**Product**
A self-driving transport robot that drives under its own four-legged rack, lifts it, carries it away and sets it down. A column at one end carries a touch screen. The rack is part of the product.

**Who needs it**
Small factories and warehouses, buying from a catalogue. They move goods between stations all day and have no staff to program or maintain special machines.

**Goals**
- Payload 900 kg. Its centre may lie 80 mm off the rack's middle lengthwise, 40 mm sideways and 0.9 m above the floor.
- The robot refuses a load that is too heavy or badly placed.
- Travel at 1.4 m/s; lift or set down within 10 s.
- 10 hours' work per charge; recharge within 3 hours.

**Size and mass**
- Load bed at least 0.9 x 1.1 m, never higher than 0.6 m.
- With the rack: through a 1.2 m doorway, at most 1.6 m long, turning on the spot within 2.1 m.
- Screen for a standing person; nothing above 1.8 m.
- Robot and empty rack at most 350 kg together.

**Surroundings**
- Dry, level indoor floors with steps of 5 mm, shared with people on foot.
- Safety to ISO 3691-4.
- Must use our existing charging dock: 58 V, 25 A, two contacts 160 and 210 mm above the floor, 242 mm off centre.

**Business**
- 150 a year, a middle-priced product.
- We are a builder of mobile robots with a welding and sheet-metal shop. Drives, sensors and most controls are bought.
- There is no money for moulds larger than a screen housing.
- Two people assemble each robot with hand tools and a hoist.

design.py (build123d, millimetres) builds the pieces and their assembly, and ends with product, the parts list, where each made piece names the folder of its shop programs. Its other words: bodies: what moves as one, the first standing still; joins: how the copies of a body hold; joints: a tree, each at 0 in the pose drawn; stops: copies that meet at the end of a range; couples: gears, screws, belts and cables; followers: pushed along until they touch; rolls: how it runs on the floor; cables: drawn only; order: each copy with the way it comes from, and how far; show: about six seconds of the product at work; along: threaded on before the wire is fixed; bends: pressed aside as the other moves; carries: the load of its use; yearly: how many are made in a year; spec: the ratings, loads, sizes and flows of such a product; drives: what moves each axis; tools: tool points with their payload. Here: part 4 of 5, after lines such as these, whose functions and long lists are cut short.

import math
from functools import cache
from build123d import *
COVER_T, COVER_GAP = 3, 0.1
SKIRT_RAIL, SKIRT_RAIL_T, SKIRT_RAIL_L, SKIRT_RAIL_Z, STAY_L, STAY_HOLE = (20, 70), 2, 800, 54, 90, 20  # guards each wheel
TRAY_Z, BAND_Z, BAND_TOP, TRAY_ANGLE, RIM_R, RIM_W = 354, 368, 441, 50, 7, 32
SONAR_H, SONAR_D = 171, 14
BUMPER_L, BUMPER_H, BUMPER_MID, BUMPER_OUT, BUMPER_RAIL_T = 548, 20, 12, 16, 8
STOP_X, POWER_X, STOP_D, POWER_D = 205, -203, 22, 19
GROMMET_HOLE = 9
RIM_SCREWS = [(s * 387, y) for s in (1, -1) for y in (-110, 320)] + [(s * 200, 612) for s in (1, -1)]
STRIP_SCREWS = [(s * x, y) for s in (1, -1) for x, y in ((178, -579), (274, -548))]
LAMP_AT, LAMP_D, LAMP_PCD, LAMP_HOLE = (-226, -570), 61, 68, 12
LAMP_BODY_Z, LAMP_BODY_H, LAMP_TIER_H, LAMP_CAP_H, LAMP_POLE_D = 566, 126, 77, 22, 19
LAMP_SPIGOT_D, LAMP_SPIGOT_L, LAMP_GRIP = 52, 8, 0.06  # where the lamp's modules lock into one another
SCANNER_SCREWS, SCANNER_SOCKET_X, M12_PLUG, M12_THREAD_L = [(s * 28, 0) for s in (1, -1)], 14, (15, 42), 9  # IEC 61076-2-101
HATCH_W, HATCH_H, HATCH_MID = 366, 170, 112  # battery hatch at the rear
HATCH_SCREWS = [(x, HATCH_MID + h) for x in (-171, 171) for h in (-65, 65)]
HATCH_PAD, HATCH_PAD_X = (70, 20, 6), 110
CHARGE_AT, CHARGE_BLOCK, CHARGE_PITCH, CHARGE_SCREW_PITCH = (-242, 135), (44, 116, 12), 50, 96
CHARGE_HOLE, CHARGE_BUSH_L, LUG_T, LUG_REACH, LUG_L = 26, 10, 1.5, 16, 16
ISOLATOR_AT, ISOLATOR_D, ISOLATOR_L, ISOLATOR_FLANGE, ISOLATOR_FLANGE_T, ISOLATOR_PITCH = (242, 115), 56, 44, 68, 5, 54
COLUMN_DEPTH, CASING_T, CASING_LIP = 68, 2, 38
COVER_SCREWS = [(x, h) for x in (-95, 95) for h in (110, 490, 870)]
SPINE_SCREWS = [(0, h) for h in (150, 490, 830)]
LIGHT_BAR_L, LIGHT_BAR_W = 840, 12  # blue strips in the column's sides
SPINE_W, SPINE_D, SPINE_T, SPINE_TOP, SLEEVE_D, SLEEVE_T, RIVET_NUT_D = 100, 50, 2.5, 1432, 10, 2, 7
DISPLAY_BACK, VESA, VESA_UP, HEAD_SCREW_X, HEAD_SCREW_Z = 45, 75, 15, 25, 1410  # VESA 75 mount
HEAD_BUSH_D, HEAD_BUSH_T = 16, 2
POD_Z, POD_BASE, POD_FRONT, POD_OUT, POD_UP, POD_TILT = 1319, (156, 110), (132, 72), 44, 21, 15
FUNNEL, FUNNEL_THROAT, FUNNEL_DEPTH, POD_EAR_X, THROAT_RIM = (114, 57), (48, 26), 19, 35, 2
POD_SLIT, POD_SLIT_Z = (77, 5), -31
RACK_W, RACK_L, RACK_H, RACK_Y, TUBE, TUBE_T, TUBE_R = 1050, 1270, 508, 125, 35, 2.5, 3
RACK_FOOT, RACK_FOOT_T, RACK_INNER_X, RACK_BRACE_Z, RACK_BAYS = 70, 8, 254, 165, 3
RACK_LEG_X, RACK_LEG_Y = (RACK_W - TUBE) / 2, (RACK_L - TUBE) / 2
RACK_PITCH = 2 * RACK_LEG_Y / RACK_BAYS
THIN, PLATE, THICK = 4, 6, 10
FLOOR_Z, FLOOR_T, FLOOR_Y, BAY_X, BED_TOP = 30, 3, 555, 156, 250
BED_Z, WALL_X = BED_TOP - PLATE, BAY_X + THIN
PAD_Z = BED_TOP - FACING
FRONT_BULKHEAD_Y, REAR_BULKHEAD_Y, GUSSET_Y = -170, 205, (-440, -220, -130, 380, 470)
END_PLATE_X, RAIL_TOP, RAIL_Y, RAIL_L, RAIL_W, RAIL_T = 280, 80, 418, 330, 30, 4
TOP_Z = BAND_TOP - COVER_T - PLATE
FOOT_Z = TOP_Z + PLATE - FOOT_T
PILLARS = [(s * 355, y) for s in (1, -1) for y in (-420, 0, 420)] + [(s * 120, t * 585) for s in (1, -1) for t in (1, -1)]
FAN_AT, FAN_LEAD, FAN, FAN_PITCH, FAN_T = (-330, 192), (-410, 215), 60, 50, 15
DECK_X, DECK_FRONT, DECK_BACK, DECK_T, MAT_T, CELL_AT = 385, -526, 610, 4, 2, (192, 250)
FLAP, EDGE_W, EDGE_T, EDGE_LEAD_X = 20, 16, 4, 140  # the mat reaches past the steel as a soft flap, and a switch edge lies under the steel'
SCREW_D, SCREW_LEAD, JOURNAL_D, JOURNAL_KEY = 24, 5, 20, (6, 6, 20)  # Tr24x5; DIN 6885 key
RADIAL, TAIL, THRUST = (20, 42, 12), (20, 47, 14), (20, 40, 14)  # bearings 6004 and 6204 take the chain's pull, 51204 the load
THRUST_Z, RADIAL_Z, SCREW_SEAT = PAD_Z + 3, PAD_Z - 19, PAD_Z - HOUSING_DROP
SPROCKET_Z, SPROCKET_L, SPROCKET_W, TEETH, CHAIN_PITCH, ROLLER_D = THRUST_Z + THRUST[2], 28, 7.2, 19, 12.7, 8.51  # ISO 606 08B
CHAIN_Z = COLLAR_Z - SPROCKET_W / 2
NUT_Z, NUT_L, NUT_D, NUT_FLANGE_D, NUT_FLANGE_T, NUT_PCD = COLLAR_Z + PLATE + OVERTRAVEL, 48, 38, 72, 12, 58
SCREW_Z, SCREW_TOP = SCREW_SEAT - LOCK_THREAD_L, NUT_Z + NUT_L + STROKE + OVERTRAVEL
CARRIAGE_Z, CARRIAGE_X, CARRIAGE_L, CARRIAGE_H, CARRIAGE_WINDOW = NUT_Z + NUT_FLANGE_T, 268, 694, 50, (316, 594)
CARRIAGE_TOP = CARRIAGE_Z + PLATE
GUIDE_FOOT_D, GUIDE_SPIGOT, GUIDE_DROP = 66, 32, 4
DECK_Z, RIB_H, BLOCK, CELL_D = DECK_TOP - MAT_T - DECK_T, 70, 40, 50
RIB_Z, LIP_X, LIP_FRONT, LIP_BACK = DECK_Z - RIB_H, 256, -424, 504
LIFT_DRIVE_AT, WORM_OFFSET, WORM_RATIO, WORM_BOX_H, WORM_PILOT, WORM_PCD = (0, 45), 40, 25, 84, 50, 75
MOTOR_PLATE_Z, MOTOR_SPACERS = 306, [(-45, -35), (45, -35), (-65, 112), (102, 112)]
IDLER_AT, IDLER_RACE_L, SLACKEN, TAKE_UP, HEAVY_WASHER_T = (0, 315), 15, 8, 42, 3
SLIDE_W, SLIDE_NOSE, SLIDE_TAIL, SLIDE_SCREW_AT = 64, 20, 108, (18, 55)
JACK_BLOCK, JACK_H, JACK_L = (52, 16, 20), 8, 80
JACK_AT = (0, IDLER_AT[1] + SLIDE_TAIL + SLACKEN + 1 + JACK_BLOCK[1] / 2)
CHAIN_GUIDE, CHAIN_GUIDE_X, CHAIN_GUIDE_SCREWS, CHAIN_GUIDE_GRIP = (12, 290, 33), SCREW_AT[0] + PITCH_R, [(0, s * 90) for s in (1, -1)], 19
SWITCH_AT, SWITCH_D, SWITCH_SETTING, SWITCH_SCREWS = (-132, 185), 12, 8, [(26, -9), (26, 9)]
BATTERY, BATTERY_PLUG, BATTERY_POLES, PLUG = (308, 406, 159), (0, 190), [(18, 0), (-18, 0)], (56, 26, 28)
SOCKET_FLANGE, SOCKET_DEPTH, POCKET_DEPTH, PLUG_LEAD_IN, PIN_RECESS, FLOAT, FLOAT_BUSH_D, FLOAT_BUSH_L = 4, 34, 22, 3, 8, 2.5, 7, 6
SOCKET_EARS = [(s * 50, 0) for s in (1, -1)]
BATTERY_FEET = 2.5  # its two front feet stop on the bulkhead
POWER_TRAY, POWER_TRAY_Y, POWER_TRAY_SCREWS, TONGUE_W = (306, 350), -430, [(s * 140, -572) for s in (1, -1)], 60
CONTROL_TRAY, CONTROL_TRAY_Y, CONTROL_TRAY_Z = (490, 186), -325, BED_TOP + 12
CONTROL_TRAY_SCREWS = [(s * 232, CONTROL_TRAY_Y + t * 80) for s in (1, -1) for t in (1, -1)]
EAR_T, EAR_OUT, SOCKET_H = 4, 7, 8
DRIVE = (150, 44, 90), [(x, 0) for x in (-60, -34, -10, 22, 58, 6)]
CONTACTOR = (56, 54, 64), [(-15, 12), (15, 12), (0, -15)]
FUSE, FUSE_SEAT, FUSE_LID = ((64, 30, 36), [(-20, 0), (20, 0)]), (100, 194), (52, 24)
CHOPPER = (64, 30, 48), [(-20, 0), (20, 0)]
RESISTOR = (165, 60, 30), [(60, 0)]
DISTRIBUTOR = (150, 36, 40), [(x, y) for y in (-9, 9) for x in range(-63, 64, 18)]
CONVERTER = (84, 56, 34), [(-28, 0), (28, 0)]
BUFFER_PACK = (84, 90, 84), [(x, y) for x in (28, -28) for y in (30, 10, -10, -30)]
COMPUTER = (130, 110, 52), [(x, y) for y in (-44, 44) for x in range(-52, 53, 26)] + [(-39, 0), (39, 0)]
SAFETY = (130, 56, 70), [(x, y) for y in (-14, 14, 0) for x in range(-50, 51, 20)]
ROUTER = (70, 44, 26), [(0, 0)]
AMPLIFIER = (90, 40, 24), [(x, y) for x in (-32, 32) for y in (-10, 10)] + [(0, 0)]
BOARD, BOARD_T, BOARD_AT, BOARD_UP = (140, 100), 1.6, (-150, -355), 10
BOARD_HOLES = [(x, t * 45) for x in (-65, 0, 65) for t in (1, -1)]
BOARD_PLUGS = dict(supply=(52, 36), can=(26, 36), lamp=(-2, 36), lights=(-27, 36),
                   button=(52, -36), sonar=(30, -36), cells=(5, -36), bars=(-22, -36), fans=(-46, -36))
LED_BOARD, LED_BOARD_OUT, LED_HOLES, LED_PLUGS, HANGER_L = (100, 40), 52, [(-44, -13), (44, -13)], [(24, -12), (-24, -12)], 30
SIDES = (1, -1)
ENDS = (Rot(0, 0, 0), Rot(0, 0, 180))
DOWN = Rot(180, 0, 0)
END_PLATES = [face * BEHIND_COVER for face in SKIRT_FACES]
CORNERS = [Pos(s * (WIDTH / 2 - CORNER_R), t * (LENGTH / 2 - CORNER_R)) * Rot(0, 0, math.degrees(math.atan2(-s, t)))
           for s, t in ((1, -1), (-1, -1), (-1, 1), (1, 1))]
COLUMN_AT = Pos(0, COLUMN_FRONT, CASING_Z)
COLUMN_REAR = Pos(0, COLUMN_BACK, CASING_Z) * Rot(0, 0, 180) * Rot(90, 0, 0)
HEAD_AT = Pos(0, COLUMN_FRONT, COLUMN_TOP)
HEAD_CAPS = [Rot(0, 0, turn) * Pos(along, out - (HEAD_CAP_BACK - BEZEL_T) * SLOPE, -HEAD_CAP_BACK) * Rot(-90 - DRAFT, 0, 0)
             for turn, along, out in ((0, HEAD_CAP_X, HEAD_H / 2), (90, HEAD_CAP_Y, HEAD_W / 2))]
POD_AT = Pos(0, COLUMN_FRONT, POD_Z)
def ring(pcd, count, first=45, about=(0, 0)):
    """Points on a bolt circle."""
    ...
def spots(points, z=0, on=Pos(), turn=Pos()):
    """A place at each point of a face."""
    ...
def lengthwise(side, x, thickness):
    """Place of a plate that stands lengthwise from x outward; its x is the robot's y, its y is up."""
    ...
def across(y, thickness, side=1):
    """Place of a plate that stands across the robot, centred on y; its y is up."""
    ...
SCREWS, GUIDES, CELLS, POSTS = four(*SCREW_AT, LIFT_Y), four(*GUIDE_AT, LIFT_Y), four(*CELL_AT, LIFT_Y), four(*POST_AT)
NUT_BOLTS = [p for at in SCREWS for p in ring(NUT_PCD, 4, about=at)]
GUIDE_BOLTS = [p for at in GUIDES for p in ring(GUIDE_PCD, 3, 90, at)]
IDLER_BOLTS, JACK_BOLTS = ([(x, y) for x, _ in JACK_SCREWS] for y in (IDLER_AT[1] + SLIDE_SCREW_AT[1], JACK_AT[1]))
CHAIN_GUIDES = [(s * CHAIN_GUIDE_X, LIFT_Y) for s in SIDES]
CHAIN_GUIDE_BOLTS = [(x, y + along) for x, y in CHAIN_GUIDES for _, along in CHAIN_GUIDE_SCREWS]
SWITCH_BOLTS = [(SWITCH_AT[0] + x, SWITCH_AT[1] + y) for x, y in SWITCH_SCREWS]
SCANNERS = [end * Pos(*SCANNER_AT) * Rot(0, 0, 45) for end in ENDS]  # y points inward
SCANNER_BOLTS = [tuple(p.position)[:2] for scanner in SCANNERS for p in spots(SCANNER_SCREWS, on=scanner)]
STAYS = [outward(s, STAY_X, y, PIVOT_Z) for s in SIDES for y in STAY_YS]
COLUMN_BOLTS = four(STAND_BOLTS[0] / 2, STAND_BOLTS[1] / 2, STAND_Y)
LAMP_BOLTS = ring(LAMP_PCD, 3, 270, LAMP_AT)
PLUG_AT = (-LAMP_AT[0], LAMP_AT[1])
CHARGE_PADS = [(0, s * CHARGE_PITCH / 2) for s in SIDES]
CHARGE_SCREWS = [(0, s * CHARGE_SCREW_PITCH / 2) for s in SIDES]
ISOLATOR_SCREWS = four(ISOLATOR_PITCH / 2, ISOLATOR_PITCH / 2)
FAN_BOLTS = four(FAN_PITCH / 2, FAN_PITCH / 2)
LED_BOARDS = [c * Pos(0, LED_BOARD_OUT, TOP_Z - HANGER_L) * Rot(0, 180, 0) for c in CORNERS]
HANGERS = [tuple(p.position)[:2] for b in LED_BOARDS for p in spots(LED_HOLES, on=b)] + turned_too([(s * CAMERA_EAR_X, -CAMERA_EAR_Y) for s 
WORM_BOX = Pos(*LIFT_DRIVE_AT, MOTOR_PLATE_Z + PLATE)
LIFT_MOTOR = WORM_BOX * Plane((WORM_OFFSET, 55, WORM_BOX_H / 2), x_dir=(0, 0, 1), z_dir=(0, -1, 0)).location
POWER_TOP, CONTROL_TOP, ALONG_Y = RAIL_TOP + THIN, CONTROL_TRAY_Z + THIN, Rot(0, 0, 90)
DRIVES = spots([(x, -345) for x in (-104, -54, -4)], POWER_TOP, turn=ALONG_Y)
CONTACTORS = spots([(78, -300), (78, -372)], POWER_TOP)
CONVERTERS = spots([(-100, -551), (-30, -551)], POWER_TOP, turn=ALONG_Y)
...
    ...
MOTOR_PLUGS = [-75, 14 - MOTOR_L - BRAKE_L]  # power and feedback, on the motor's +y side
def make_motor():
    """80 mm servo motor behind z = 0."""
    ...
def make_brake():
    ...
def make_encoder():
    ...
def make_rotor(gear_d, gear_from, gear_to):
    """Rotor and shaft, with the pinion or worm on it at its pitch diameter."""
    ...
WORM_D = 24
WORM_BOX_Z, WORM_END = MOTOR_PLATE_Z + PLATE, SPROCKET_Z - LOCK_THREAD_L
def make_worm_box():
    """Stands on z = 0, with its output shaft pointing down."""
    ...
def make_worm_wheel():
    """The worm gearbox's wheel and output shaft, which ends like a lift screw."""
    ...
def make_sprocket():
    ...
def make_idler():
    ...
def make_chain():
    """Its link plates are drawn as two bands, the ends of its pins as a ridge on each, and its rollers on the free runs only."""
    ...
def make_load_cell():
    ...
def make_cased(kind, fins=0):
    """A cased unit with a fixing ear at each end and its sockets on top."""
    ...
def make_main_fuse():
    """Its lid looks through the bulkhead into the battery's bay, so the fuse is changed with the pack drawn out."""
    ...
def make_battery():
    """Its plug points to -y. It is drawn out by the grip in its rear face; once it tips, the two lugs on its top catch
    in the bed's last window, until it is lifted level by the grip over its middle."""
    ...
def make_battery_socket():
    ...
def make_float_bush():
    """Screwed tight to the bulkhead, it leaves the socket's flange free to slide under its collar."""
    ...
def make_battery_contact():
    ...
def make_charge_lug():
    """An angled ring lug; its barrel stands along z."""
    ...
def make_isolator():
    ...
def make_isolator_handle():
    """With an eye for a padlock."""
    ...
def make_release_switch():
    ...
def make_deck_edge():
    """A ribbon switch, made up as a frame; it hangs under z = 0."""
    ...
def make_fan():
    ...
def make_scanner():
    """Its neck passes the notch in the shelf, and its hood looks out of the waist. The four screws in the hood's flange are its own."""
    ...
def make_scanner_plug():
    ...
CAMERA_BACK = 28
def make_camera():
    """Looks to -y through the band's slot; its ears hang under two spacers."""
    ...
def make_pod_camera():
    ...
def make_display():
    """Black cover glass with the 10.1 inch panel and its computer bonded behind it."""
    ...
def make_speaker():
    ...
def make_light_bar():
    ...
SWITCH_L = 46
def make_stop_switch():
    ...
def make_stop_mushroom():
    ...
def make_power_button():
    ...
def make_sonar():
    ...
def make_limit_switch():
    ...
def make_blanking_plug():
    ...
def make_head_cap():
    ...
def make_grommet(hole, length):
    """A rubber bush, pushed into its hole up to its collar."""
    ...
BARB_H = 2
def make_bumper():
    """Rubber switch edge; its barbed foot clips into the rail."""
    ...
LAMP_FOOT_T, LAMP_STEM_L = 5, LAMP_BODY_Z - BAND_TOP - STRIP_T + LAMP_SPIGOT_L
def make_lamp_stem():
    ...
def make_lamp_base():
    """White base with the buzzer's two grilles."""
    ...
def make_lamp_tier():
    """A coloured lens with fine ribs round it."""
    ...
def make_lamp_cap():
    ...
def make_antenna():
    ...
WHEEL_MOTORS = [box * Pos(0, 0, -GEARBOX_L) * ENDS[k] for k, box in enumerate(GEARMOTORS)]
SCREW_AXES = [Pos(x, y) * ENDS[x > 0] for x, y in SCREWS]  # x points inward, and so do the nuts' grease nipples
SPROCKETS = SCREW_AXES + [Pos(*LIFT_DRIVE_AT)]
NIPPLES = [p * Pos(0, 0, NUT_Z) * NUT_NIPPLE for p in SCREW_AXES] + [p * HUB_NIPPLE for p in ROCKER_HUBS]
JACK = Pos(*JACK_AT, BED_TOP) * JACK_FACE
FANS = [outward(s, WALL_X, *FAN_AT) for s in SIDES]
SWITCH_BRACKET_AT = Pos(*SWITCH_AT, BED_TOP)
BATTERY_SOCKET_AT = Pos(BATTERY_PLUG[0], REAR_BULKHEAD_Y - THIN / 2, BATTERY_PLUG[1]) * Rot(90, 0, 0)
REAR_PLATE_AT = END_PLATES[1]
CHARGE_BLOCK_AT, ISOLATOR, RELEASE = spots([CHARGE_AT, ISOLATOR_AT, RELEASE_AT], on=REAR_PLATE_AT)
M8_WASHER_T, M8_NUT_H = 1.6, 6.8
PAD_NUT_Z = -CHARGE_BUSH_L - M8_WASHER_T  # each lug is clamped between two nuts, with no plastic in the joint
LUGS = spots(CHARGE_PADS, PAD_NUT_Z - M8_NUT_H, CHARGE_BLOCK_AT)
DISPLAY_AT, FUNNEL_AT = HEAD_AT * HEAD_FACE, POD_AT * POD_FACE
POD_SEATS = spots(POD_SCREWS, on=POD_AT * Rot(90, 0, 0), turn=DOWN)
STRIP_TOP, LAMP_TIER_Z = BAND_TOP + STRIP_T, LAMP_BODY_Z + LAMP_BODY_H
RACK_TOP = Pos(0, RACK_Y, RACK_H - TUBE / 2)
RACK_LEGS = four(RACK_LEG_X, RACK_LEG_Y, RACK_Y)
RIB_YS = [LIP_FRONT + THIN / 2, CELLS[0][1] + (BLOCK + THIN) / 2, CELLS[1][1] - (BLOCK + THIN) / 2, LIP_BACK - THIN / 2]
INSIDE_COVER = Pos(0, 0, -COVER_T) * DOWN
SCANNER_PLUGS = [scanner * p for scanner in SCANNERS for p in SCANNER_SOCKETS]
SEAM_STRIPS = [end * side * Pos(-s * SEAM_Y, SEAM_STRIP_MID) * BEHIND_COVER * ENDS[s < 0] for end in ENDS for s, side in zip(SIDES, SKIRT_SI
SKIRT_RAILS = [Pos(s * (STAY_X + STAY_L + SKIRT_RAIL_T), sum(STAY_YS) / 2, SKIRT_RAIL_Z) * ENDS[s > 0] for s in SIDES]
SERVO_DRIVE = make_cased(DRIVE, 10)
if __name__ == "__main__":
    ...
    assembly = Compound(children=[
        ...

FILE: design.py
        *[p * make_ring(THRUST[1] - 0.4, THRUST[0], 9.45, THRUST[2]) for p in spots(SCREWS, THRUST_Z)],  # Thrust bearing washer
        *[p * make_lift_screw() for p in SCREW_AXES],  # Lift screw
        *[p * KEY_PLACE * make_key(*JOURNAL_KEY) for p in SPROCKETS],  # Sprocket key
        *[p * Pos(0, 0, SPROCKET_Z) * make_sprocket() for p in SPROCKETS],  # Sprocket
        *[p * DOWN * make_locknut() for p in spots(SCREWS, SCREW_SEAT) + spots([LIFT_DRIVE_AT], SPROCKET_Z)],  # Locknut
        *[p * make_stop_collar() for p in spots(SCREWS, SCREW_TOP)],  # Stop collar
        *[p * make_cap_screw(8, 20) for p in spots(SCREWS, SCREW_TOP + PLATE)],  # Collar screw
        *[p * make_guide_foot() for p in spots(GUIDES, PAD_Z)],  # Guide foot
        *[p * make_guide_post() for p in spots(GUIDES, PAD_Z - GUIDE_DROP)],  # Guide post
        *[p * make_cap_screw(6, 16) for p in spots(GUIDE_BOLTS, PAD_Z + THICK)],  # Guide foot screw
        *[p * make_motor_spacer() for p in spots(MOTOR_SPACERS, BED_TOP)],  # Motor spacer
        Pos(0, 0, MOTOR_PLATE_Z) * make_motor_plate(),  # Motor plate-1
        *[p * make_cap_screw(6, 70) for p in spots(MOTOR_SPACERS, WORM_BOX_Z)],  # Motor plate screw
        WORM_BOX * make_worm_box(),  # Lift gearbox-1
        Pos(*LIFT_DRIVE_AT) * make_worm_wheel(),  # Lift gearbox shaft-1
        LIFT_MOTOR * make_motor(),  # Lift motor-1
        LIFT_MOTOR * make_rotor(WORM_D, 30, 80),  # Lift rotor-1
        LIFT_MOTOR * make_brake(),  # Lift brake-1
        LIFT_MOTOR * make_encoder(),  # Lift encoder-1
        *[p * DOWN * make_sunk_screw(6, 16) for p in spots(WORM_BOLTS, MOTOR_PLATE_Z)],  # Lift gearbox screw
        Pos(*IDLER_AT, BED_TOP) * make_tensioner(),  # Tensioner-1
        *[p * make_ring(17, 6.4, 0, HEAVY_WASHER_T) for p in spots(IDLER_BOLTS, BED_TOP + THICK)],  # Tensioner washer
        *[p * make_cap_screw(6, 20) for p in spots(IDLER_BOLTS, BED_TOP + THICK + HEAVY_WASHER_T)],  # Tensioner screw
        Pos(*IDLER_AT, BED_TOP + THICK) * make_idler_spacer(),  # Idler spacer-1
        Pos(*IDLER_AT, IDLER_Z) * make_ring(26, 10.2, 0, IDLER_RACE_L),  # Idler race-1
        Pos(*IDLER_AT, IDLER_Z) * make_idler(),  # Idler-1
        Pos(*IDLER_AT, IDLER_Z + IDLER_RACE_L) * make_cap_screw(10, 50),  # Idler screw-1
        Pos(*JACK_AT, BED_TOP) * make_jack_block(),  # Jack block-1
        *[p * make_cap_screw(6, 25) for p in spots(JACK_BOLTS, BED_TOP + JACK_BLOCK[2])],  # Jack block screw
        Pos(0, IDLER_AT[1] + SLIDE_TAIL + JACK_L, BED_TOP + JACK_H) * Rot(-90, 0, 0) * make_jack_screw(),  # Jack screw-1
        JACK * make_nut(8, 13, M8_NUT_H),  # Jack nut-1
        *[p * make_chain_guide() for p in spots(CHAIN_GUIDES, BED_TOP)],  # Chain guide
        *[p * make_cap_screw(4, 25) for p in spots(CHAIN_GUIDE_BOLTS, BED_TOP + CHAIN_GUIDE_GRIP)],  # Chain guide screw
        Pos(0, 0, CHAIN_Z) * make_chain(),  # Chain-1
        SWITCH_BRACKET_AT * make_switch_bracket(),  # Switch bracket-1
        *[p * make_cap_screw(5, 8) for p in spots(SWITCH_BOLTS, BED_TOP + SWITCH_BRACKET_T)],  # Switch bracket screw
        *[SWITCH_BRACKET_AT * p * make_limit_switch() for p in SWITCHES],  # Limit switch
        *[SWITCH_BRACKET_AT * p * Pos(0, 0, z) * make_nut(SWITCH_D, 18, 6) for z in (0, -SWITCH_BRACKET_T - 6) for p in SWITCHES],  # Switch nut

        *[p * Pos(0, 0, NUT_Z) * make_lift_nut() for p in SCREW_AXES],  # Lift nut
        *[p * make_grease_nipple() for p in NIPPLES],  # Grease nipple
        Pos(0, 0, CARRIAGE_Z) * make_carriage(),  # Carriage-1
        *[p * make_cap_screw(6, 16) for p in spots(NUT_BOLTS, CARRIAGE_TOP)],  # Lift nut screw
        *[p * make_guide_bush() for p in spots(GUIDES, CARRIAGE_TOP)],  # Guide bush
        *[p * make_cap_screw(5, 12) for p in spots(GUIDE_BOLTS, CARRIAGE_TOP + PLATE)],  # Guide bush screw
        *[p * make_load_cell() for p in spots(CELLS, CARRIAGE_TOP)],  # Load cell
        *[p * DOWN * make_cap_screw(8, 20) for p in spots(CELLS, CARRIAGE_Z)],  # Load cell screw
        AMPLIFIER_AT * make_cased(AMPLIFIER),  # Load cell amplifier-1
        *[p * make_cap_screw(4, 8) for p in spots(AMPLIFIER_EARS, CARRIAGE_TOP + EAR_T)],  # Amplifier screw
        Pos(0, 0, DECK_Z) * make_deck_plate(),  # Deck plate-1
        Pos(0, 0, DECK_Z + DECK_T) * make_deck_mat(),  # Deck mat-1
        Pos(0, 0, DECK_Z) * make_deck_edge(),  # Deck switch edge-1
        *[p * make_deck_block() for p in spots(CELLS, RIB_Z)],  # Deck block
        *[Pos(0, (LIP_FRONT + LIP_BACK) / 2, RIB_Z) * lengthwise(s, LIP_X - THIN, THIN) * make_long_rib() for s in SIDES],  # Long rib
        *[Pos(0, 0, RIB_Z) * across(y, THIN) * make_cross_rib() for y in RIB_YS],  # Cross rib
        *[p * make_cap_screw(8, 80) for p in spots(CELLS, DECK_SCREW_SEAT)],  # Deck screw

        Pos(0, REAR_BULKHEAD_Y + THIN / 2 + BATTERY_FEET, RAIL_TOP) * make_battery(),  # Battery-1
        BATTERY_SOCKET_AT * make_battery_socket(),  # Battery socket-1
        *[p * make_float_bush() for p in spots(SOCKET_EARS, on=BATTERY_SOCKET_AT)],  # Float bush
        *[p * make_cap_screw(4, 10) for p in spots(SOCKET_EARS, FLOAT_BUSH_L, BATTERY_SOCKET_AT)],  # Socket screw
        *[p * make_battery_contact() for p in spots(BATTERY_POLES, on=BATTERY_SOCKET_AT)],  # Battery contact
        FUSE_AT * make_main_fuse(),  # Main fuse-1
        *[p * make_cap_screw(4, 8) for p in spots(ears((FUSE, [Pos()])), EAR_T, FUSE_AT)],  # Fuse holder screw
        RESISTOR_AT * make_cased(RESISTOR, 12),  # Brake resistor-1
        *[p * make_cap_screw(4, 8) for p in spots(RESISTOR_EARS, EAR_T + FLOOR_Z + FLOOR_T)],  # Resistor screw
        Pos(0, 0, RAIL_TOP) * make_power_tray(),  # Power tray-1
        *[p * make_cap_screw(4, 8) for p in spots(POWER_TRAY_SCREWS, POWER_TOP)],  # Power tray screw
        *[p * SERVO_DRIVE for p in DRIVES],  # Servo drive
        *[p * make_cased(CONTACTOR) for p in CONTACTORS],  # Contactor
        CONVERTERS[0] * make_cased(CONVERTER, 6),  # Converter 24 V-1
        CONVERTERS[1] * make_cased(CONVERTER, 6),  # Converter 12 V-1
        CHOPPER_AT * make_cased(CHOPPER, 4),  # Brake chopper-1
        DISTRIBUTOR_AT * make_cased(DISTRIBUTOR),  # Fuse panel-1
        BUFFER_PACK_AT * make_cased(BUFFER_PACK),  # Buffer battery-1
        *[p * make_cap_screw(4, 8) for p in spots(POWER_EARS, POWER_TOP + EAR_T)],  # Power unit screw
        *[p * make_fan() for p in FANS],  # Fan
        *[p * make_cap_screw(4, 20) for fan in FANS for p in spots(FAN_BOLTS, FAN_T, fan)],  # Fan screw
        *[p * DOWN * make_pillar(4, CONTROL_TRAY_Z - BED_TOP) for p in spots(CONTROL_TRAY_SCREWS, CONTROL_TRAY_Z)],  # Tray spacer
        Pos(0, 0, CONTROL_TRAY_Z) * make_control_tray(),  # Control tray-1
        *[p * make_cap_screw(4, 10) for p in spots(CONTROL_TRAY_SCREWS, CONTROL_TOP)],  # Control tray screw
        COMPUTER_AT * make_cased(COMPUTER, 12),  # Computer-1
        SAFETY_AT * make_cased(SAFETY),  # Safety controller-1
        ROUTER_AT * make_cased(ROUTER),  # Router-1
        *[p * make_antenna() for p in spots([(-26, 0), (26, 0)], ROUTER[0][2], ROUTER_AT)],  # Antenna
        *[p * make_cap_screw(4, 8) for p in spots(CONTROL_EARS, CONTROL_TOP + EAR_T)],  # Control unit screw
        *[p * DOWN * make_pillar(3, BOARD_UP) for p in spots(BOARD_POSTS, CONTROL_TOP + BOARD_UP)],  # Board spacer
        BOARD_PLACE * make_interface_board(),  # Interface board-1
        *[p * make_cap_screw(3, 6) for p in spots(BOARD_HOLES, BOARD_T, BOARD_PLACE)],  # Board screw

        make_front_skirt(),  # Front skirt-1
        ENDS[1] * make_rear_skirt(),  # Rear skirt-1
        make_right_skirt(),  # Right skirt-1
        ENDS[1] * make_left_skirt(),  # Left skirt-1
        *[p * make_seam_strip() for p in SEAM_STRIPS],  # Seam strip
        *[p * make_skirt_rail() for p in SKIRT_RAILS],  # Skirt rail
        *[p * Pos(0, 0, STAY_L + SKIRT_RAIL_T) * make_button_screw(10, 16) for p in STAYS],  # Skirt rail screw
        *[end * make_waist_cover() for end in ENDS],  # Waist cover
        *[p * make_button_screw(4, 8) for p in WAIST_COVER_FIXINGS],  # Waist cover screw
        *[p * make_scanner() for p in SCANNERS],  # Scanner
        *[p * DOWN * make_cap_screw(5, 12) for p in spots(SCANNER_BOLTS, BED_Z)],  # Scanner screw
        *[p * make_scanner_plug() for p in SCANNER_PLUGS],  # Scanner plug
        *[p * make_button_screw(4, 8) for p in SKIRT_FIXINGS],  # Skirt screw
        SONAR_AT * make_sonar(),  # Sonar-1
        SONAR_AT * INSIDE_COVER * make_nut(SONAR_D, 19, 4),  # Sonar nut-1
        *[p * Pos(0, 0, -THIN) * DOWN * make_grommet(GROMMET_HOLE, THIN + RAIL_BACK_T) for p in BUMPER_LEADS],  # Bumper grommet
        *[face * make_bumper_rail() for face in END_PLATES],  # Bumper rail

        *[p * Pos(0, 0, RAIL_BACK_T) * make_button_screw(4, 8) for p in BUMPER_FIXINGS],  # Bumper screw
        *[face * make_bumper() for face in END_PLATES],  # Bumper
        REAR_PLATE_AT * make_hatch(),  # Hatch-1
        *[REAR_PLATE_AT * Pos(s * HATCH_PAD_X, HATCH_MID, -HATCH_PAD[2]) * make_hatch_pad() for s in SIDES],  # Hatch pad
        *[p * make_button_screw(4, 8) for p in spots(HATCH_SCREWS, COVER_T, REAR_PLATE_AT)],  # Hatch screw
        CHARGE_BLOCK_AT * make_charge_block(),  # Charge block-1
        *[p * make_charge_pad() for p in spots(CHARGE_PADS, CHARGE_BLOCK[2], CHARGE_BLOCK_AT)],  # Charge pad
        *[p * make_charge_bush() for p in spots(CHARGE_PADS, 0, CHARGE_BLOCK_AT, DOWN)],  # Charge bush
        *[p * make_ring(16, 8.4, 0, M8_WASHER_T) for p in spots(CHARGE_PADS, -CHARGE_BUSH_L, CHARGE_BLOCK_AT, DOWN)],  # Charge pad washer
        *[p * make_nut(8, 13, M8_NUT_H) for z in (PAD_NUT_Z, PAD_NUT_Z - M8_NUT_H - LUG_T) for p in spots(CHARGE_PADS, z, CHARGE_BLOCK_AT, DOWN)],  # Charge pad nut
        *[p * make_charge_lug() for p in LUGS],  # Charge lug
        *[p * make_button_screw(4, 16) for p in spots(CHARGE_SCREWS, CHARGE_BLOCK[2], CHARGE_BLOCK_AT)],  # Charge block screw
        ISOLATOR * make_isolator(),  # Isolator-1
        ISOLATOR * Pos(0, 0, ISOLATOR_FLANGE_T) * make_isolator_handle(),  # Isolator handle-1
        *[p * make_button_screw(4, 10) for p in spots(ISOLATOR_SCREWS, ISOLATOR_FLANGE_T, ISOLATOR)],  # Isolator screw
        RELEASE * make_release_switch(),  # Brake release switch-1
        RELEASE * Pos(0, 0, -THIN) * DOWN * make_nut(STOP_D, 27, 5),  # Release switch nut-1
        make_band(),  # Band-1
        make_band_tray(),  # Band tray-1
        Pos(0, 0, TOP_Z) * make_top_plate(),  # Top plate-1
        *[p * make_sunk_screw(6, 20) for p in spots(POSTS, TOP_Z + PLATE)],  # Top plate screw
        *[p * make_button_screw(4, 8) for p in spots(RIM_SCREWS, BAND_TOP)],  # Rim screw
        *[p * make_pillar(4, TOP_Z - TRAY_Z - COVER_T) for p in spots(PILLARS, TRAY_Z + COVER_T)],  # Band pillar
        *[p * DOWN * make_button_screw(4, 10) for p in spots(PILLARS, TRAY_Z)],  # Band tray screw
        *[p * make_corner_lens() for p in CORNERS],  # Corner lens
        *[p * make_pillar(3, HANGER_L) for p in spots(HANGERS, TOP_Z - HANGER_L)],  # Hanger
        *[p * make_led_board() for p in LED_BOARDS],  # LED board
        *[p * make_cap_screw(3, 8) for board in LED_BOARDS for p in spots(LED_HOLES, BOARD_T, board)],  # LED board screw
        *[p * make_camera() for p in CAMERAS],  # Depth camera
        *[p * DOWN * make_cap_screw(3, 8) for p in spots(HANGERS[-4:], TOP_Z - HANGER_L - 2)],  # Camera screw
        *[p * make_stop_switch() for p in STOPS],  # Stop switch
        *[p * make_stop_mushroom() for p in STOPS],  # Stop button
        *[p * INSIDE_COVER * make_nut(STOP_D, 27, 5) for p in STOPS],  # Stop switch nut
        POWER_AT * make_power_button(),  # Power button-1
        POWER_AT * INSIDE_COVER * make_nut(POWER_D, 22, 4),  # Power button nut-1
        Pos(0, 0, BAND_TOP) * make_strip(),  # Strip-1
        *[p * make_button_screw(4, 12) for p in spots(STRIP_SCREWS, STRIP_TOP)],  # Strip screw
        Pos(*PLUG_AT, STRIP_TOP) * make_blanking_plug(),  # Blanking plug-1
        Pos(*LAMP_AT, TOP_Z) * DOWN * make_grommet(LAMP_HOLE, STRIP_TOP - TOP_Z),  # Lamp grommet-1
        Pos(*LAMP_AT, STRIP_TOP) * make_lamp_stem(),  # Lamp stem-1
        Pos(*LAMP_AT, LAMP_BODY_Z) * make_lamp_base(),  # Lamp base-1
        Pos(*LAMP_AT, LAMP_TIER_Z) * make_lamp_tier(),  # Green lamp-1
        Pos(*LAMP_AT, LAMP_TIER_Z + LAMP_TIER_H) * make_lamp_tier(),  # Yellow lamp-1
        Pos(*LAMP_AT, LAMP_TIER_Z + 2 * LAMP_TIER_H) * make_lamp_tier(),  # Red lamp-1
        Pos(*LAMP_AT, LAMP_TIER_Z + 3 * LAMP_TIER_H) * make_lamp_cap(),  # Lamp cap-1
        *[p * make_button_screw(4, 16) for p in spots(LAMP_BOLTS, STRIP_TOP + LAMP_FOOT_T)],  # Lamp screw

        Pos(0, 0, FOOT_Z) * make_spine_foot(),  # Spine foot-1
        Pos(0, SPINE_Y, SPINE_Z) * make_spine(),  # Spine-1
        *[p * make_spine_sleeve() for p in spots(SPINE_HOLES, on=Pos(0, SPINE_Y, SPINE_Z) * Rot(90, 0, 0))],  # Spine sleeve
        *[p * make_ring(RIVET_NUT_D, 5, -11, 0) for p in spots(SPINE_SCREWS, on=COLUMN_REAR)],  # Rivet nut
        *[p * make_sunk_screw(10, 25) for p in spots(COLUMN_BOLTS, SPINE_Z)],  # Column screw
        COLUMN_AT * make_column_casing(),  # Column casing-1
        *[p * make_clinch_nut() for p in spots(COVER_SCREWS, -CASING_T, COLUMN_REAR, DOWN)],  # Clinch nut
        *[COLUMN_AT * p * make_light_bar() for p in LIGHT_BARS],  # Light bar
        COLUMN_AT * CASING_FRONT * Pos(0, POD_SLIT_Z, -CASING_T) * make_speaker(),  # Speaker-1
        COLUMN_REAR * make_column_cover(),  # Column cover-1
        *[p * make_button_screw(4, 8) for p in spots(COVER_SCREWS, CASING_T, COLUMN_REAR)],  # Column cover screw
        *[p * make_button_screw(5, 12) for p in spots(SPINE_SCREWS, CASING_T, COLUMN_REAR)],  # Spine screw
        POD_AT * make_pod(),  # Pod-1
        *[p * make_ring(INSERT_D, 3, -INSERT_L, 0) for p in POD_SEATS],  # Pod insert
        *[p * Pos(0, 0, CASING_T) * make_cap_screw(3, 6) for p in POD_SEATS],  # Pod screw
        FUNNEL_AT * make_funnel(),  # Funnel-1
        FUNNEL_AT * Pos(0, 0, -FUNNEL_DEPTH) * make_pod_camera(),  # Pod camera-1
        *[p * make_tapping_screw(2.2, 6.5) for p in spots(POD_EARS, -FUNNEL_DEPTH - 2, FUNNEL_AT, DOWN)],  # Pod camera screw
        DISPLAY_AT * make_head(),  # Head-1
        *[DISPLAY_AT * p * make_head_cap() for p in HEAD_CAPS],  # Head cap
        DISPLAY_AT * make_bezel(),  # Bezel-1
        HEAD_AT * make_display_bracket(),  # Display bracket-1
        DISPLAY_AT * make_display(),  # Display-1
        *[p * make_button_screw(4, 10) for p in spots(VESA_HOLES, -DISPLAY_BACK - DISPLAY_BRACKET_T, DISPLAY_AT, DOWN)],  # Display screw
        *[HEAD_AT * p * make_head_bush() for p in HEAD_SCREWS],  # Head bush
        *[HEAD_AT * p * Pos(0, 0, HEAD_BUSH_T) * make_cap_screw(5, 60) for p in HEAD_SCREWS],  # Head screw

        *[RACK_TOP * end * Pos(0, -RACK_LEG_Y) * make_rack_end_bar() for end in ENDS],  # Rack end bar
        *[RACK_TOP * end * ALONG_Y * Pos(0, -RACK_LEG_X) * make_rack_side_rail() for end in ENDS],  # Rack side rail
        *[RACK_TOP * Pos(0, -s * RACK_PITCH / 2) * make_rack_cross_bar() for s in SIDES],  # Rack cross bar
        *[RACK_TOP * Pos(s * RACK_INNER_X, k * RACK_PITCH) * ALONG_Y * make_rack_inner_bar() for s in SIDES for k in (-1, 0, 1)],  # Rack inner bar
        *[p * Rot(0, 90, 0) * make_rack_leg() for p in spots(RACK_LEGS, RACK_FOOT_T + RACK_LENGTHS["leg"] / 2)],  # Rack leg
        *[Pos(s * RACK_LEG_X, RACK_Y, z) * ALONG_Y * make_rack_brace() for s in SIDES for z in (RACK_BRACE_Z, RACK_H - 1.5 * TUBE)],  # Rack brace
        *[p * make_rack_foot() for p in spots(RACK_LEGS)],  # Rack foot
    ])


# ================================================================ cables
def cable(d, *corners, finish="black rubber", on="frame", start=None, tied=0):
    """A cable through these corners, each bent to 3.3 diameters. Its first end may ride on another body,
    and so many corners that are tied to that body; it hangs free past the next corner."""
    corners = [Vector(c) for c in corners]
    ways = [(b - a).normalized() for a, b in zip(corners, corners[1:])]
    through = [(start or on, corners[0], ways[0])]
    for k, (corner, before, after) in enumerate(zip(corners[1:], ways, ways[1:])):
        back, body = 3.3 * d * math.tan(math.radians(before.get_angle(after)) / 2), start if k < tied else on
        if not (start and k == tied):
            through += [(body, corner - before * back, before), (body, corner + after * back, after)]
    through.append((on, corners[-1], ways[-1]))
    return {"d": d, "finish": finish, "through": [[body, [round(v, 2) for v in p], [round(v, 4) for v in way]] for body, p, way in through]}


def sockets(kind, place):
    return [p.position for p in spots(kind[1], kind[0][2] + SOCKET_H, place)]


def at(place, *point):
    return (place * Pos(*point)).position


def into(end, z, *before):
    """Runs level at height z through these (x, y), and then straight into an upright socket."""
    return [*[(x, y, z) for x, y in before], (end.X, end.Y, z), end]


def hop(a, b, z, *via):
    """From one upright socket to another, level at height z."""
    return [a, *into(b, z, (a.X, a.Y), *via)]


def up_the_slot(a, low, slot, high, b, below=(), above=()):
    """From a socket on the power tray, through the control tray's slot, to a socket above it."""
    return [a, *[(x, y, low) for x, y in ((a.X, a.Y), *below, slot)], *into(b, high, slot, *above)]


def harness():
    red, orange, green, grey, yellow = "red rubber", "#e8741a rubber", "#3f9a4a rubber", "grey rubber", "#e2b714 rubber"
    drives = [sockets(DRIVE, p) for p in DRIVES]  # supply, bus in, bus out, feedback and brake, motor, speed
    main, charge = (sockets(CONTACTOR, p) for p in CONTACTORS)  # main: in, out, coil; charge: out, in, coil
    to_24, to_12 = (sockets(CONVERTER, p) for p in CONVERTERS)  # out, in
    fuse, panel = sockets(FUSE, FUSE_AT), sockets(DISTRIBUTOR, DISTRIBUTOR_AT)  # the fuse: out, in
    chopper, resistor = sockets(CHOPPER, CHOPPER_AT), sockets(RESISTOR, RESISTOR_AT)
    buffer = dict(zip(("to 12 V", "to 24 V", "status", "button", "in", "spare", "release", "cell link"), sockets(BUFFER_PACK, BUFFER_PACK_AT)))
    computer, safety, amplifier = sockets(COMPUTER, COMPUTER_AT), sockets(SAFETY, SAFETY_AT), sockets(AMPLIFIER, AMPLIFIER_AT)
    board = {name: at(BOARD_PLACE, x, y, BOARD_T) for name, (x, y) in BOARD_PLUGS.items()}
    led = [[at(place, x, y, BOARD_T) for x, y in LED_PLUGS] for place in LED_BOARDS]
    plus, minus, bms = (at(BATTERY_SOCKET_AT, x, y, SOCKET_DEPTH) for x, y in [*BATTERY_POLES, (0, 0)])
    pads = [at(p, 0, LUG_REACH, -LUG_L) for p in LUGS]
    # the pack's plus in and out, the buffer's cell link, the charge line in and out
    isolator = [at(ISOLATOR, x, y, -ISOLATOR_L) for x, y in ((-14, 16), (14, 16), (0, 2), (-20, -2), (-10, -14))]
    release = [at(RELEASE, x, y, -SWITCH_L) for x, y in ((0, -6), (6, 0), (0, 0), (0, 6))]  # supply, left brake, right brake, signal
    power = [
        cable(8, plus, (plus.X, 128, plus.Z), (fuse[1].X, 128, fuse[1].Z), fuse[1], finish=red),
        cable(8, fuse[0], (fuse[0].X, 128, fuse[0].Z), (40, 128, 176), (-20, 148, 178), (-120, 148, 180), (-240, 148, 180), (-240, 480, 182), isolator[0] - (0, 40, 0), isolator[0], finish=red),
        cable(8, isolator[1], (isolator[1].X, 128, 180), (-100, 128, 180), (88, 90, 176), (88, -60, 200),
              *into(panel[7], 194, (88, -150), (116, -250), (116, -478)), finish=red),
        cable(8, minus, minus + (0, -60, 0), (-12, -60, 200), *into(panel[6], 196, (36, -200), (36, -420))),
        cable(8, *hop(panel[11], chopper[0], 172, (-20, -432))),
        cable(6, *hop(chopper[1], resistor[0], 168, (108, -400), (108, -160)), finish=orange),
        cable(8, *hop(panel[15], main[0], 184, (47, -410), (47, -330)), finish=red),
        cable(8, *hop(main[1], panel[14], 210, (93, -330)), finish=red),
        *[cable(8, *hop(panel[k], drive[0], 210)) for k, drive in zip((8, 10, 13), drives)],
        cable(5, *hop(panel[0], to_24[1], 152)),
        cable(6, *hop(to_24[0], buffer["in"], 198, (-70, -564), (15, -564)), finish=red),
        cable(5, *hop(buffer["to 12 V"], to_12[1], 196), finish=red),
        cable(5, isolator[2], isolator[2] - (0, 16, 0), (-242, 535, 192), (-248, 480, 192), (-248, 138, 188), (-131, 138, 188), (-131, -470, 188),
              *into(buffer["cell link"], 208, (-131, -545), (70, -545)), finish=red),
        cable(6, pads[0], (pads[0].X, 564, pads[0].Z), (200, 564, 264), (-206, 564, 264), (-206, 556, 205), isolator[3] - (0, 22, 0), isolator[3], finish=red),
        cable(6, isolator[4], isolator[4] - (0, 32, 0), (-194, 544, 185), (-194, 558, 255), (180, 558, 255), (190, 558, 205), (248, 490, 196), (248, 146, 182), (128, 146, 182),
              *into(charge[1], 182, (128, -300)), finish=red),
        cable(6, pads[1], pads[1] - (0, 16, 0), (242, 535, 184), (256, 490, 184), (256, 130, 170), (133, 130, 170), *into(panel[5], 170, (133, -500), (20, -500))),
        cable(6, *hop(charge[0], panel[12], 220), finish=red),
        cable(5, buffer["to 24 V"], buffer["to 24 V"] + (0, 0, 38), (-76, -505, 214), (-76, -420, 228), (-46, -388, 228), *into(safety[6], 384, (-46, -388)), finish=red),
        cable(5, *up_the_slot(to_12[0], 236, (-14, -388), 348, computer[5]), finish=yellow),
        cable(4, *hop(safety[7], board["supply"], 392), finish=red),
    ]
    motors = [
        *[cable(d, at(WHEEL_MOTORS[k], -s * half, 48, z), (s * x, -60, 148), (s * x, -110, level), *into(drive[n], level, (drive[n].X, -215)),
                finish=colour, start=f"{hand} rocker")
          for k, s, hand, drive in ((0, 1, "right", drives[2]), (1, -1, "left", drives[0]))
          for d, half, z, x, level, n, colour in ((10, 13, MOTOR_PLUGS[0], 115, 216, 4, orange), (6, 11, MOTOR_PLUGS[1], 60, 224, 3, green))],
        cable(10, at(LIFT_MOTOR, 0, 56, MOTOR_PLUGS[0]), (-52, 175, 354), (-46, 175, 216), *into(drives[1][4], 216, (-30, -60), (-54, -215)), finish=orange),
        cable(6, at(LIFT_MOTOR, 0, 56, MOTOR_PLUGS[1]), (-60, 230, 354), (-60, 172, 300), (-60, 172, 224), *into(drives[1][3], 224, (-40, -60), (-54, -215)), finish=green),
        cable(4, *up_the_slot(drives[2][1], 200, (-30, -350), 344, computer[6]), finish=grey),
        *[cable(4, *hop(a[2], b[1], 208), finish=grey) for a, b in zip(drives[:0:-1], drives[1::-1])],
        cable(4, *up_the_slot(drives[0][2], 234, (-44, -340), 400, safety[8]), finish=yellow),
        cable(4, bms, bms - (0, 60, 0), (8, -60, 188), (-20, -200, 188), (-20, -262, 190), (-20, -262, 344), *into(computer[9], 344), finish=grey),
        cable(3, *up_the_slot(main[2], 234, (-14, -315), 376, safety[10]), finish=yellow),
        cable(3, *up_the_slot(charge[2], 230, (-14, -362), 370, safety[9]), finish=yellow),
        *[cable(3, *up_the_slot(drives[k][5], low, slot, 406, safety[n], via), finish=green)
          for k, low, via, slot, n in ((0, 244, [], (-44, -296), 14), (2, 240, [(-30, -335)], (-30, -284), 15))],
        cable(4, release[0], release[0] - (0, 20, 0), (-264, 500, 204), (-264, 128, 169), (-125, 128, 169), (-125, 60, 180), (-125, -470, 180),
              *into(buffer["release"], 202, (-125, -553), (60, -553)), finish=red),
        *[cable(4, at(WHEEL_MOTORS[k], s * 11, 48, MOTOR_PLUGS[1]), (s * 60, 50, 150), (s * 60, 80, 164), (s * 20 - 60, y, 164), (x, y, 164),
                (x, 250, 164), (x - 14, 380, 170), (x - 14, 500, z), end - (0, 20, 0), end, finish=red, start=f"{hand} rocker")
          for k, s, hand, y, x, z, end in ((0, 1, "right", 141, -256, 208, release[2]), (1, -1, "left", 135, -262, 214, release[1]))],
    ]
    scanners, scans = ([[at(p, 0, 0, M12_PLUG[1] + z) for z in (0, 18)] for p in SCANNER_PLUGS[k::2]] for k in (0, 1))  # field outputs, Ethernet
    stops = [at(p, 0, 0, -SWITCH_L) for p in STOPS]
    bumpers = [at(p, 0, 0, BUMPER_RAIL_T - RAIL_LIP_T - BARB_H) for p in BUMPER_LEADS]
    safeguards = [
        cable(4, stops[0], (STOP_X, -480, 401), (STOP_X, -450, 366), *into(safety[0], 366, (STOP_X, -410)), finish=yellow),
        cable(4, stops[1], (-STOP_X, 530, 401), (250, 522, 401), (335, 450, 401), (335, -230, 401), *into(safety[5], 366, (335, -275)), finish=yellow),
        cable(5, *scanners[0], (scanners[0][1].X, scanners[0][1].Y, 366), *into(safety[2], 366, (266, -335)), finish=green),
        cable(5, *scanners[1], (-150, 500, 270), (-100, 515, 270), (100, 515, 270), (259, 515, 257), (259, -315, 257), (259, -315, 366), *into(safety[3], 366), finish=green),
        cable(3, bumpers[0], (180, -580, bumpers[0].Z), (180, -580, 220), (215, -500, 220), (215, -500, 360), *into(safety[1], 360, (225, -355))),
        cable(3, bumpers[1], (-180, 580, bumpers[1].Z), (-180, 580, 274), (-180, 528, 274), (-120, 528, 264), (200, 528, 264), (266, 528, 256), (266, -295, 256),
              (266, -295, 360), *into(safety[4], 360)),
        cable(3, release[3], release[3] - (0, 11, 0), (release[3].X, 560, 274), (release[3].X, 534, 274), (-120, 534, 264), (266, 534, 264),
              (266, -255, 264), (266, -255, 372), *into(safety[17], 372, (200, -255)), finish=yellow),
        cable(3, (-EDGE_LEAD_X, DECK_FRONT + FLAP + EDGE_W, 442), (-EDGE_LEAD_X, -410, 442), (-EDGE_LEAD_X, -390, 438), *into(safety[12], 416, (-EDGE_LEAD_X, -200)),
              finish=yellow, start="lift", tied=2),
        cable(4, *hop(safety[11], computer[4], 362), finish=green),
        *[cable(4, at(SWITCH_BRACKET_AT * p, 0, 0, -22), (x, SWITCH_AT[1], BED_TOP + h), (x, SWITCH_AT[1], 258), (x, -160, 258), (x, -200, 304), (x, y, 304), (x, y, z),
                *into(safety[n], z, (210, y), (210, safety[n].Y)), finish=yellow)
          for p, h, x, y, z, n in zip(SWITCHES, SWITCH_HEIGHTS, (-92, -84), (-236, -252), (388, 382), (13, 16))],
    ]
    cameras = [at(p, 0, CAMERA_BACK, 0) for p in CAMERAS]
    screen = [at(DISPLAY_AT, s * 65, y, -30) for s in SIDES for y in (VESA_UP - 52, -75)]
    pod_camera = at(FUNNEL_AT, 29, 0, -FUNNEL_DEPTH - 10)
    bar_x, bar_y, bar_z = at(COLUMN_AT * LIGHT_BARS[0], 0, -LIGHT_BAR_L / 2 - 6, -5)
    signals = [
        cable(4, cameras[0], (0, -566, 402), (84, -566, 402), (84, -480, 402), (84, -450, 366), *into(computer[3], 366, (84, -320)), finish=grey),
        cable(4, cameras[1], (0, 545, 402), (-250, 545, 412), (-335, 450, 412), (-335, -200, 412), (-335, -245, 368), *into(computer[8], 368, (-60, -245)), finish=grey),
        cable(5, *scans[0], (scans[0][1].X, scans[0][1].Y, 354), *into(computer[10], 354, (200, -440), (64, -405)), finish=grey),
        cable(5, *scans[1], (-170, 510, 270), (-110, 521, 270), (100, 521, 270), (253, 521, 264), (253, -238, 264), (253, -238, 300), (200, -238, 352),
              *into(computer[11], 352, (64, -238)), finish=grey),
        cable(6, *screen[:2], (97, -555, 1330), (97, -555, 366), *into(computer[0], 366, (108, -480))),
        cable(3, pod_camera, pod_camera + (15, 0, 0), (44, -600, pod_camera.Z), (96, -600, pod_camera.Z), (96, -566, 1200), (96, -566, 369),
              *into(computer[1], 369, (122, -540), (122, -380)), finish=grey),
        cable(3, *screen[2:], (-80, -600, 1380), (-80, -600, POD_Z + POD_SLIT_Z), (-45, -600, POD_Z + POD_SLIT_Z)),
        cable(4, *hop(sockets(ROUTER, ROUTER_AT)[0], computer[2], 354, (-150, -296)), finish=green),
        cable(4, *hop(board["can"], computer[7], 350, (-100, -332)), finish=grey),
        cable(5, (*LAMP_AT, LAMP_BODY_Z + LAMP_SPIGOT_L), (*LAMP_AT, 368), *into(board["lamp"], 340, (-226, -460), (-165, -360)), finish=grey),
        cable(3, at(POWER_AT, 0, 0, -30), (POWER_X, -500, 400), (-130, -440, 330), (-130, -423, 300), (-130, -423, 222),
              *into(buffer["button"], 204, (-110, -490), (105, -490))),
        cable(3, *up_the_slot(buffer["status"], 198, (-88, -423), 312, board["button"], [(85, -496), (-88, -496)])),
        cable(3, at(SONAR_AT, 0, 0, -34), (0, -570, 221), (-130, -570, 228), (-130, -540, 228), (-28, -540, 228), (-28, -394, 228), (-28, -394, 304), *into(board["sonar"], 304, (-80, -408))),
        *[cable(3, (s * bar_x, bar_y, bar_z), (s * bar_x, bar_y, bar_z - 12), (s * 107, -562, 448), (s * 107, -562, 362),
                (s * 107, -535, 362), *into(board["bars"] + (1.6 * s, 0, 0), 350 - 4 * s, *via)) for s, via in ((1, [(84, -426), (-120, -426)]), (-1, []))],
        *[cable(3, (s * 168, FAN_AT[0] - FAN / 2, FAN_LEAD[1]), (s * 168, *FAN_LEAD), (s * 140, *FAN_LEAD), (s * 110, -410, 243), (x, -410, 243), (x, -376, 243),
                (x, -376, z), *into(board["fans"] + (-1.6 * s, 0, 0), z, (-130, -372))) for s, x, z in ((1, -24, 320), (-1, -36, 312))],
        cable(4, *hop(board["lights"], led[1][0], 364, (-240, -400), (-260, -500))),
        cable(4, *hop(led[1][1], led[2][0], 376, (-342, -470), (-342, 470))),
        cable(4, *hop(led[2][1], led[3][0], 376, (-250, 565), (250, 565))),
        cable(4, *hop(led[3][1], led[0][0], 376, (343, 470), (343, -470))),
    ]
    lift = [
        *[cable(3, (x - s * CELL_D / 2, y, 340), (s * 130, y, 340), *into(amplifier[k], 368, (s * 90, -187)), on="lift") for (x, y), s, k in ((CELLS[0], 1, 3), (CELLS[3], -1, 1))],
        *[cable(3, (x, y - CELL_D / 2, 345), (x, y - 40, 345), (s * 170, y - 55, 345), (s * 170, -70, 345), (s * 130, -110, 360), *into(amplifier[k], 364, (s * 110, -207)), on="lift")
          for (x, y), s, k in ((CELLS[1], 1, 2), (CELLS[2], -1, 0))],
        cable(4, amplifier[4], amplifier[4] + (0, 0, 50), (-70, -290, 400), (-70, -290, 330), (-70, -350, 330), *into(board["cells"], 330), finish=grey, start="lift"),
    ]
    return power + motors + safeguards + signals + lift

# Rails: 51.2 V 80 A (100 A for 2 s) in 16 mm2, battery - main fuse, beside the socket - isolator - fuse panel;
#   51.2 V through contactor 1 to the drives and the brake chopper, each on a slow 35 A fuse in 2 x 4 mm2;
#   58 V 25 A in 6 mm2 from the charge pads, through the isolator and contactor 2;
#   24 V 10 A, converter - buffer battery - safety controller - interface board and the drives' logic;
#   12 V 8 A, buffer battery - converter - computer - router and display; 5 V 1.5 A from the computer's USB.
# Buffer battery: an uninterruptible supply. Its own charger keeps its cells full, and a diode keeps them off the converter and the 51.2 V rail;
#   they carry the electronics for an hour while the pack is swapped, and close contactor 2 for a pack that has run flat.
# On and off: the power button is wired to the buffer battery, which switches its outputs, and the 24 V converter by an enable core in their cable;
#   before it switches off it tells the interface board, so that the computer shuts down.
# Lock-out: the isolator on the rear plate opens all three sources: the pack's plus, the link of the buffer's cells, and the charge line.
# Brake chopper: on the drives' side of contactor 1. From 60 V it switches the 1.2 ohm resistor on (3 kW, orange cable), which takes the 1.5 kJ
#   and 1.5 kW of a laden stop when the pack is full, cold or cut off.
# Motors: left wheel on servo drive 1, lift on drive 2, right wheel on drive 3, each 20 A and 60 A for 2 s, by an orange cable of 4 x 2.5 mm2.
# Brakes (24 V 0.6 A) and encoders: the same drive's brake output and feedback input, by a green cable.
# Brake release: the key switch on the rear plate puts the buffer's cells on both wheel brakes (red cables, through diodes), also with the robot
#   switched off or stopped, so that it can be pushed; its third contact tells the safety controller, which keeps the torque off meanwhile.
# Drives: CANopen from the computer, and 24 V for their logic, safe stop and safe torque off from the safety controller, by one chain of cables;
#   each wheel's sine and cosine go on to the safety controller (green), which watches speed and direction.
# Scanners' field outputs (green), stop buttons, both limit switches and the deck's switch edge (yellow), bumpers (black): two-channel inputs of the
#   safety controller. It picks the scanners' fields by speed, direction and the deck: down, the fields fit the bare robot; up, they cover the rack
#   and leave out its four legs; between the two switches it allows no travel. In reverse, which is for docking, it allows 0.3 m/s.
#   A scanner stops the wheels by their motors at 0.8 m/s2 ahead, in 1.54 m from full speed, and at 0.6 m/s2 in reverse; they stay powered, and the brakes close at standstill (SS2).
#   If the motors fail, the brakes alone give 1600 N and stop the full load in 0.94 m. With 0.2 s to respond, the field at full speed is 2.1 m long.
#   A stop button or bumper brakes all three motors likewise, and then takes the torque off and drops contactor 1 (SS1).
#   The deck's edge stops the lift and sends it up again. The coils of both contactors are its outputs (yellow).
# Scanners' Ethernet for mapping and docking, cameras (all grey), display with its speaker, router (green) and the battery's BMS: the computer's ports.
# Interface board, on CAN: outputs for stack light and buzzer, corner lights, light bars and both fans; inputs for sonar and switching off.
#   The sonar's lead has a plug and a loop of slack, since it comes away with the front panel.
# Load cells: the amplifier on the carriage, which hangs on the board's CAN by a loop with slack for the stroke, as does the lead of the deck's edge.
#   The robot drives off only if the load's centre lies from 200 mm ahead of the rack's middle to 100 mm behind it at 900 kg,
#   or from 300 ahead to 200 behind at 450 kg, and within 50 mm of the centre line, and else sets the rack down again.
#   Within these limits the rear casters and both tyres stay loaded in a stop.
# The cables are tied to walls, trays and rail every 150 mm, and the windows that they cross have edge trim; neither is drawn
cables = harness()

# ================================================================ the product
def made(material, finish, *names, **more):
    return {name: {"folder": name.lower().replace(" ", "_"), "material": material, "finish": finish, **more} for name in names}


def bought(what, finish, grams, material="steel", **more):
    return {"bought": what, "finish": finish, "material": material, "grams": grams, **more}


def standard(finish="zinc steel", **sizes):
    return {name: {"bought": size.replace("_", " "), "finish": finish} for size, names in sizes.items() for name in names}


def thread(male, d, pitch, z0, z1, points=((0, 0),)):
    return [{"male": male, "d": d, "pitch": pitch, "from": [x, y, z0], "to": [x, y, z1]} for x, y in points]


def pillar(d, length):
    pitch = {3: 0.5, 4: 0.7}[d]
    return bought(f"hexagon spacer M{d}x{length:g}, male-female", "zinc steel", round(0.004 * (d + 3) ** 2 * length * 1.6),
                  threads=thread(False, d, pitch, 0, min(length - 2, 10)) + thread(True, d, pitch, length, length + STUD_L - 1))


def panel_nut(d, pitch, height):
    return bought(f"panel nut M{d}x{pitch:g}", "zinc steel", 5, threads=thread(False, d, pitch, 0, height))


def some(name, *numbers):
    return [f"{name}-{k}" for k in numbers]


def each(name, count, group=1):
    """The group-th run of so many copies."""
    count = count if isinstance(count, int) else len(count)
    return some(name, *range((group - 1) * count + 1, group * count + 1))


def nth(k, *names):
    return [f"{name}-{k}" for name in names]


def put(copies, way=(0, 0, 1), travel=60, **more):
    return {"put": [copies] if isinstance(copies, str) else copies, "from": [round(v, 5) for v in way], "travel": travel, **more}


def group(name, first, *steps):
    return {"group": name, "steps": [{"put": [first] if isinstance(first, str) else first}, *steps]}


def joined(how, first, others):
    return [[first, other, how] for other in others]


def hinge(name, on, at, axis, **more):
    return {"name": name, "type": "hinge", "on": on, "moves": name, "at": list(at), "axis": list(axis), **more}


def out_of(place, sign=1):
    return tuple(Plane(place).z_dir * sign)


UP, BELOW, FRONT, REAR, X = (0, 0, 1), (0, 0, -1), (0, -1, 0), (0, 1, 0), (1, 0, 0)
SIDE_WAYS, HANDS = {1: (1, 0, 0), 2: (-1, 0, 0)}, {1: "right", 2: "left"}
STEEL, STRONG_STEEL, SHEET_ALU = "mild steel S235", "structural steel S355", "aluminium 5052-H32"
WHITE, BLACK, GREY, DARK = "#f0f0f0 paint", "#1d1e21 paint", "dark grey paint", "#232427 plastic"
WHEEL_DRIVE = "servo gearmotor 48 V 750 W, two-stage helical gearbox 20:1, 24 V brake 4 N m, sine-cosine safety encoder"
LIFT_DRIVE = "servo gearmotor 48 V 750 W, worm gearbox 25:1, 24 V brake 4 N m, absolute encoder"
CASTER = "twin-wheel swivel caster 100 mm, polyurethane, 400 kg"
STACK_LIGHT = "LED stack light 60 mm 24 V 4 W, red, yellow, green, with buzzer and pole"
SOCKET = "floating blind-mate battery socket 100 A, two poles and signal contacts"
MAIN_SWITCH = "battery isolator 80 V 125 A, three poles, for a padlock"
STOP = "emergency stop button 22 mm, two normally closed contacts 24 V 2 A"
IDLER, THRUST_BEARING, WIFI = "idler sprocket 08B, 19 teeth, with ball bearing", "thrust ball bearing 51204", "wireless router 12 V 5 W with two antennas"

pieces = {
    **made(STEEL, GREY, "Floor", "Front bulkhead", "Rear bulkhead", "Rail", "Stop bar cap", "Pivot boss", "Rear caster seat", "Skirt bracket",
           "Stand cap", "Buffer pad", "Rocker hub", "Front caster seat", "Beam hub", "Spine", "Spine sleeve"),
    **made(STRONG_STEEL, GREY, "Side wall", "Bed", "Front plate", "Rear plate", "Sill", "Gusset", "Beam bearer", "Stop bar",
           "Column stand", "Stand foot", "Spine foot", "Rocker cheek", "Caster beam", "Beam arm", "Carriage"),
    **made(STRONG_STEEL, BLACK, "Deck plate", "Long rib", "Cross rib", "Rack end bar", "Rack side rail", "Rack cross bar", "Rack inner bar",
           "Rack leg", "Rack brace"),
    **made(STEEL, "zinc steel", "Pivot washer", "Pin keeper", "Stop collar", "Motor plate", "Tensioner", "Jack block", "Switch bracket", "Display bracket",
           "Waist plate", "Seam strip"),
    **made(STEEL, BLACK, "Deck block", "Strip", "Rack foot"),
    **made("free-cutting steel 11SMnPb30", "zinc steel", "Screw housing", "Guide foot", "Motor spacer", "Idler spacer", "Bearing spacer", "Head bush"),
    **made("aluminium 6061-T6", "aluminium", "Post"),
    **made("aluminium 6063-T6", "aluminium", "Cable rail", "Skirt rail"),
    **made("hardened shaft steel", "steel", "Pivot shaft", "Beam pin", "Guide post"),
    **made("steel C45", "steel", "Lift screw", threads=thread(True, JOURNAL_D, 1, SCREW_Z, SCREW_SEAT + 1)
           + thread(False, 8, 1.25, SCREW_TOP, SCREW_TOP - SCREW_TAP[1])),
    **made("phosphor bronze", "bronze", "Lift nut", threads=thread(False, 6, 1, NUT_FLANGE_T, 0, ring(NUT_PCD, 4))),
    **made("phosphor bronze", "bronze", "Rocker bush", "Guide bush"),
    **made("ductile iron", GREY, "Wheel hub"),
    **made("TPU", "#3a3a3c plastic", "Tyre", "Rocker buffer"),  # cast polyurethane, 92 Shore A
    **made("foam", "black rubber", "Hatch pad"),
    **made("rubber NBR", "#2a2b2d rubber", "Deck mat"),
    **made("ABS", "#f0f0f0 plastic", "Front skirt", "Rear skirt", "Right skirt", "Left skirt", "Waist cover", "Band", "Band tray", "Head", "Bezel"),
    **made("PC", "#b5e6ff plastic", "Corner lens"),
    **made("PA12", WHITE, "Pod"),
    **made("PA12", BLACK, "Funnel"),
    **made(SHEET_ALU, WHITE, "Column casing", "Column cover", "Hatch"),
    **made(SHEET_ALU, BLACK, "Top plate"),
    **made(SHEET_ALU, "aluminium", "Power tray", "Control tray"),
    **made("aluminium 6063-T6", "#55585c paint", "Bumper rail"),
    **made("acetal (POM)", "black plastic", "Charge block", "Charge bush", "Chain guide"),
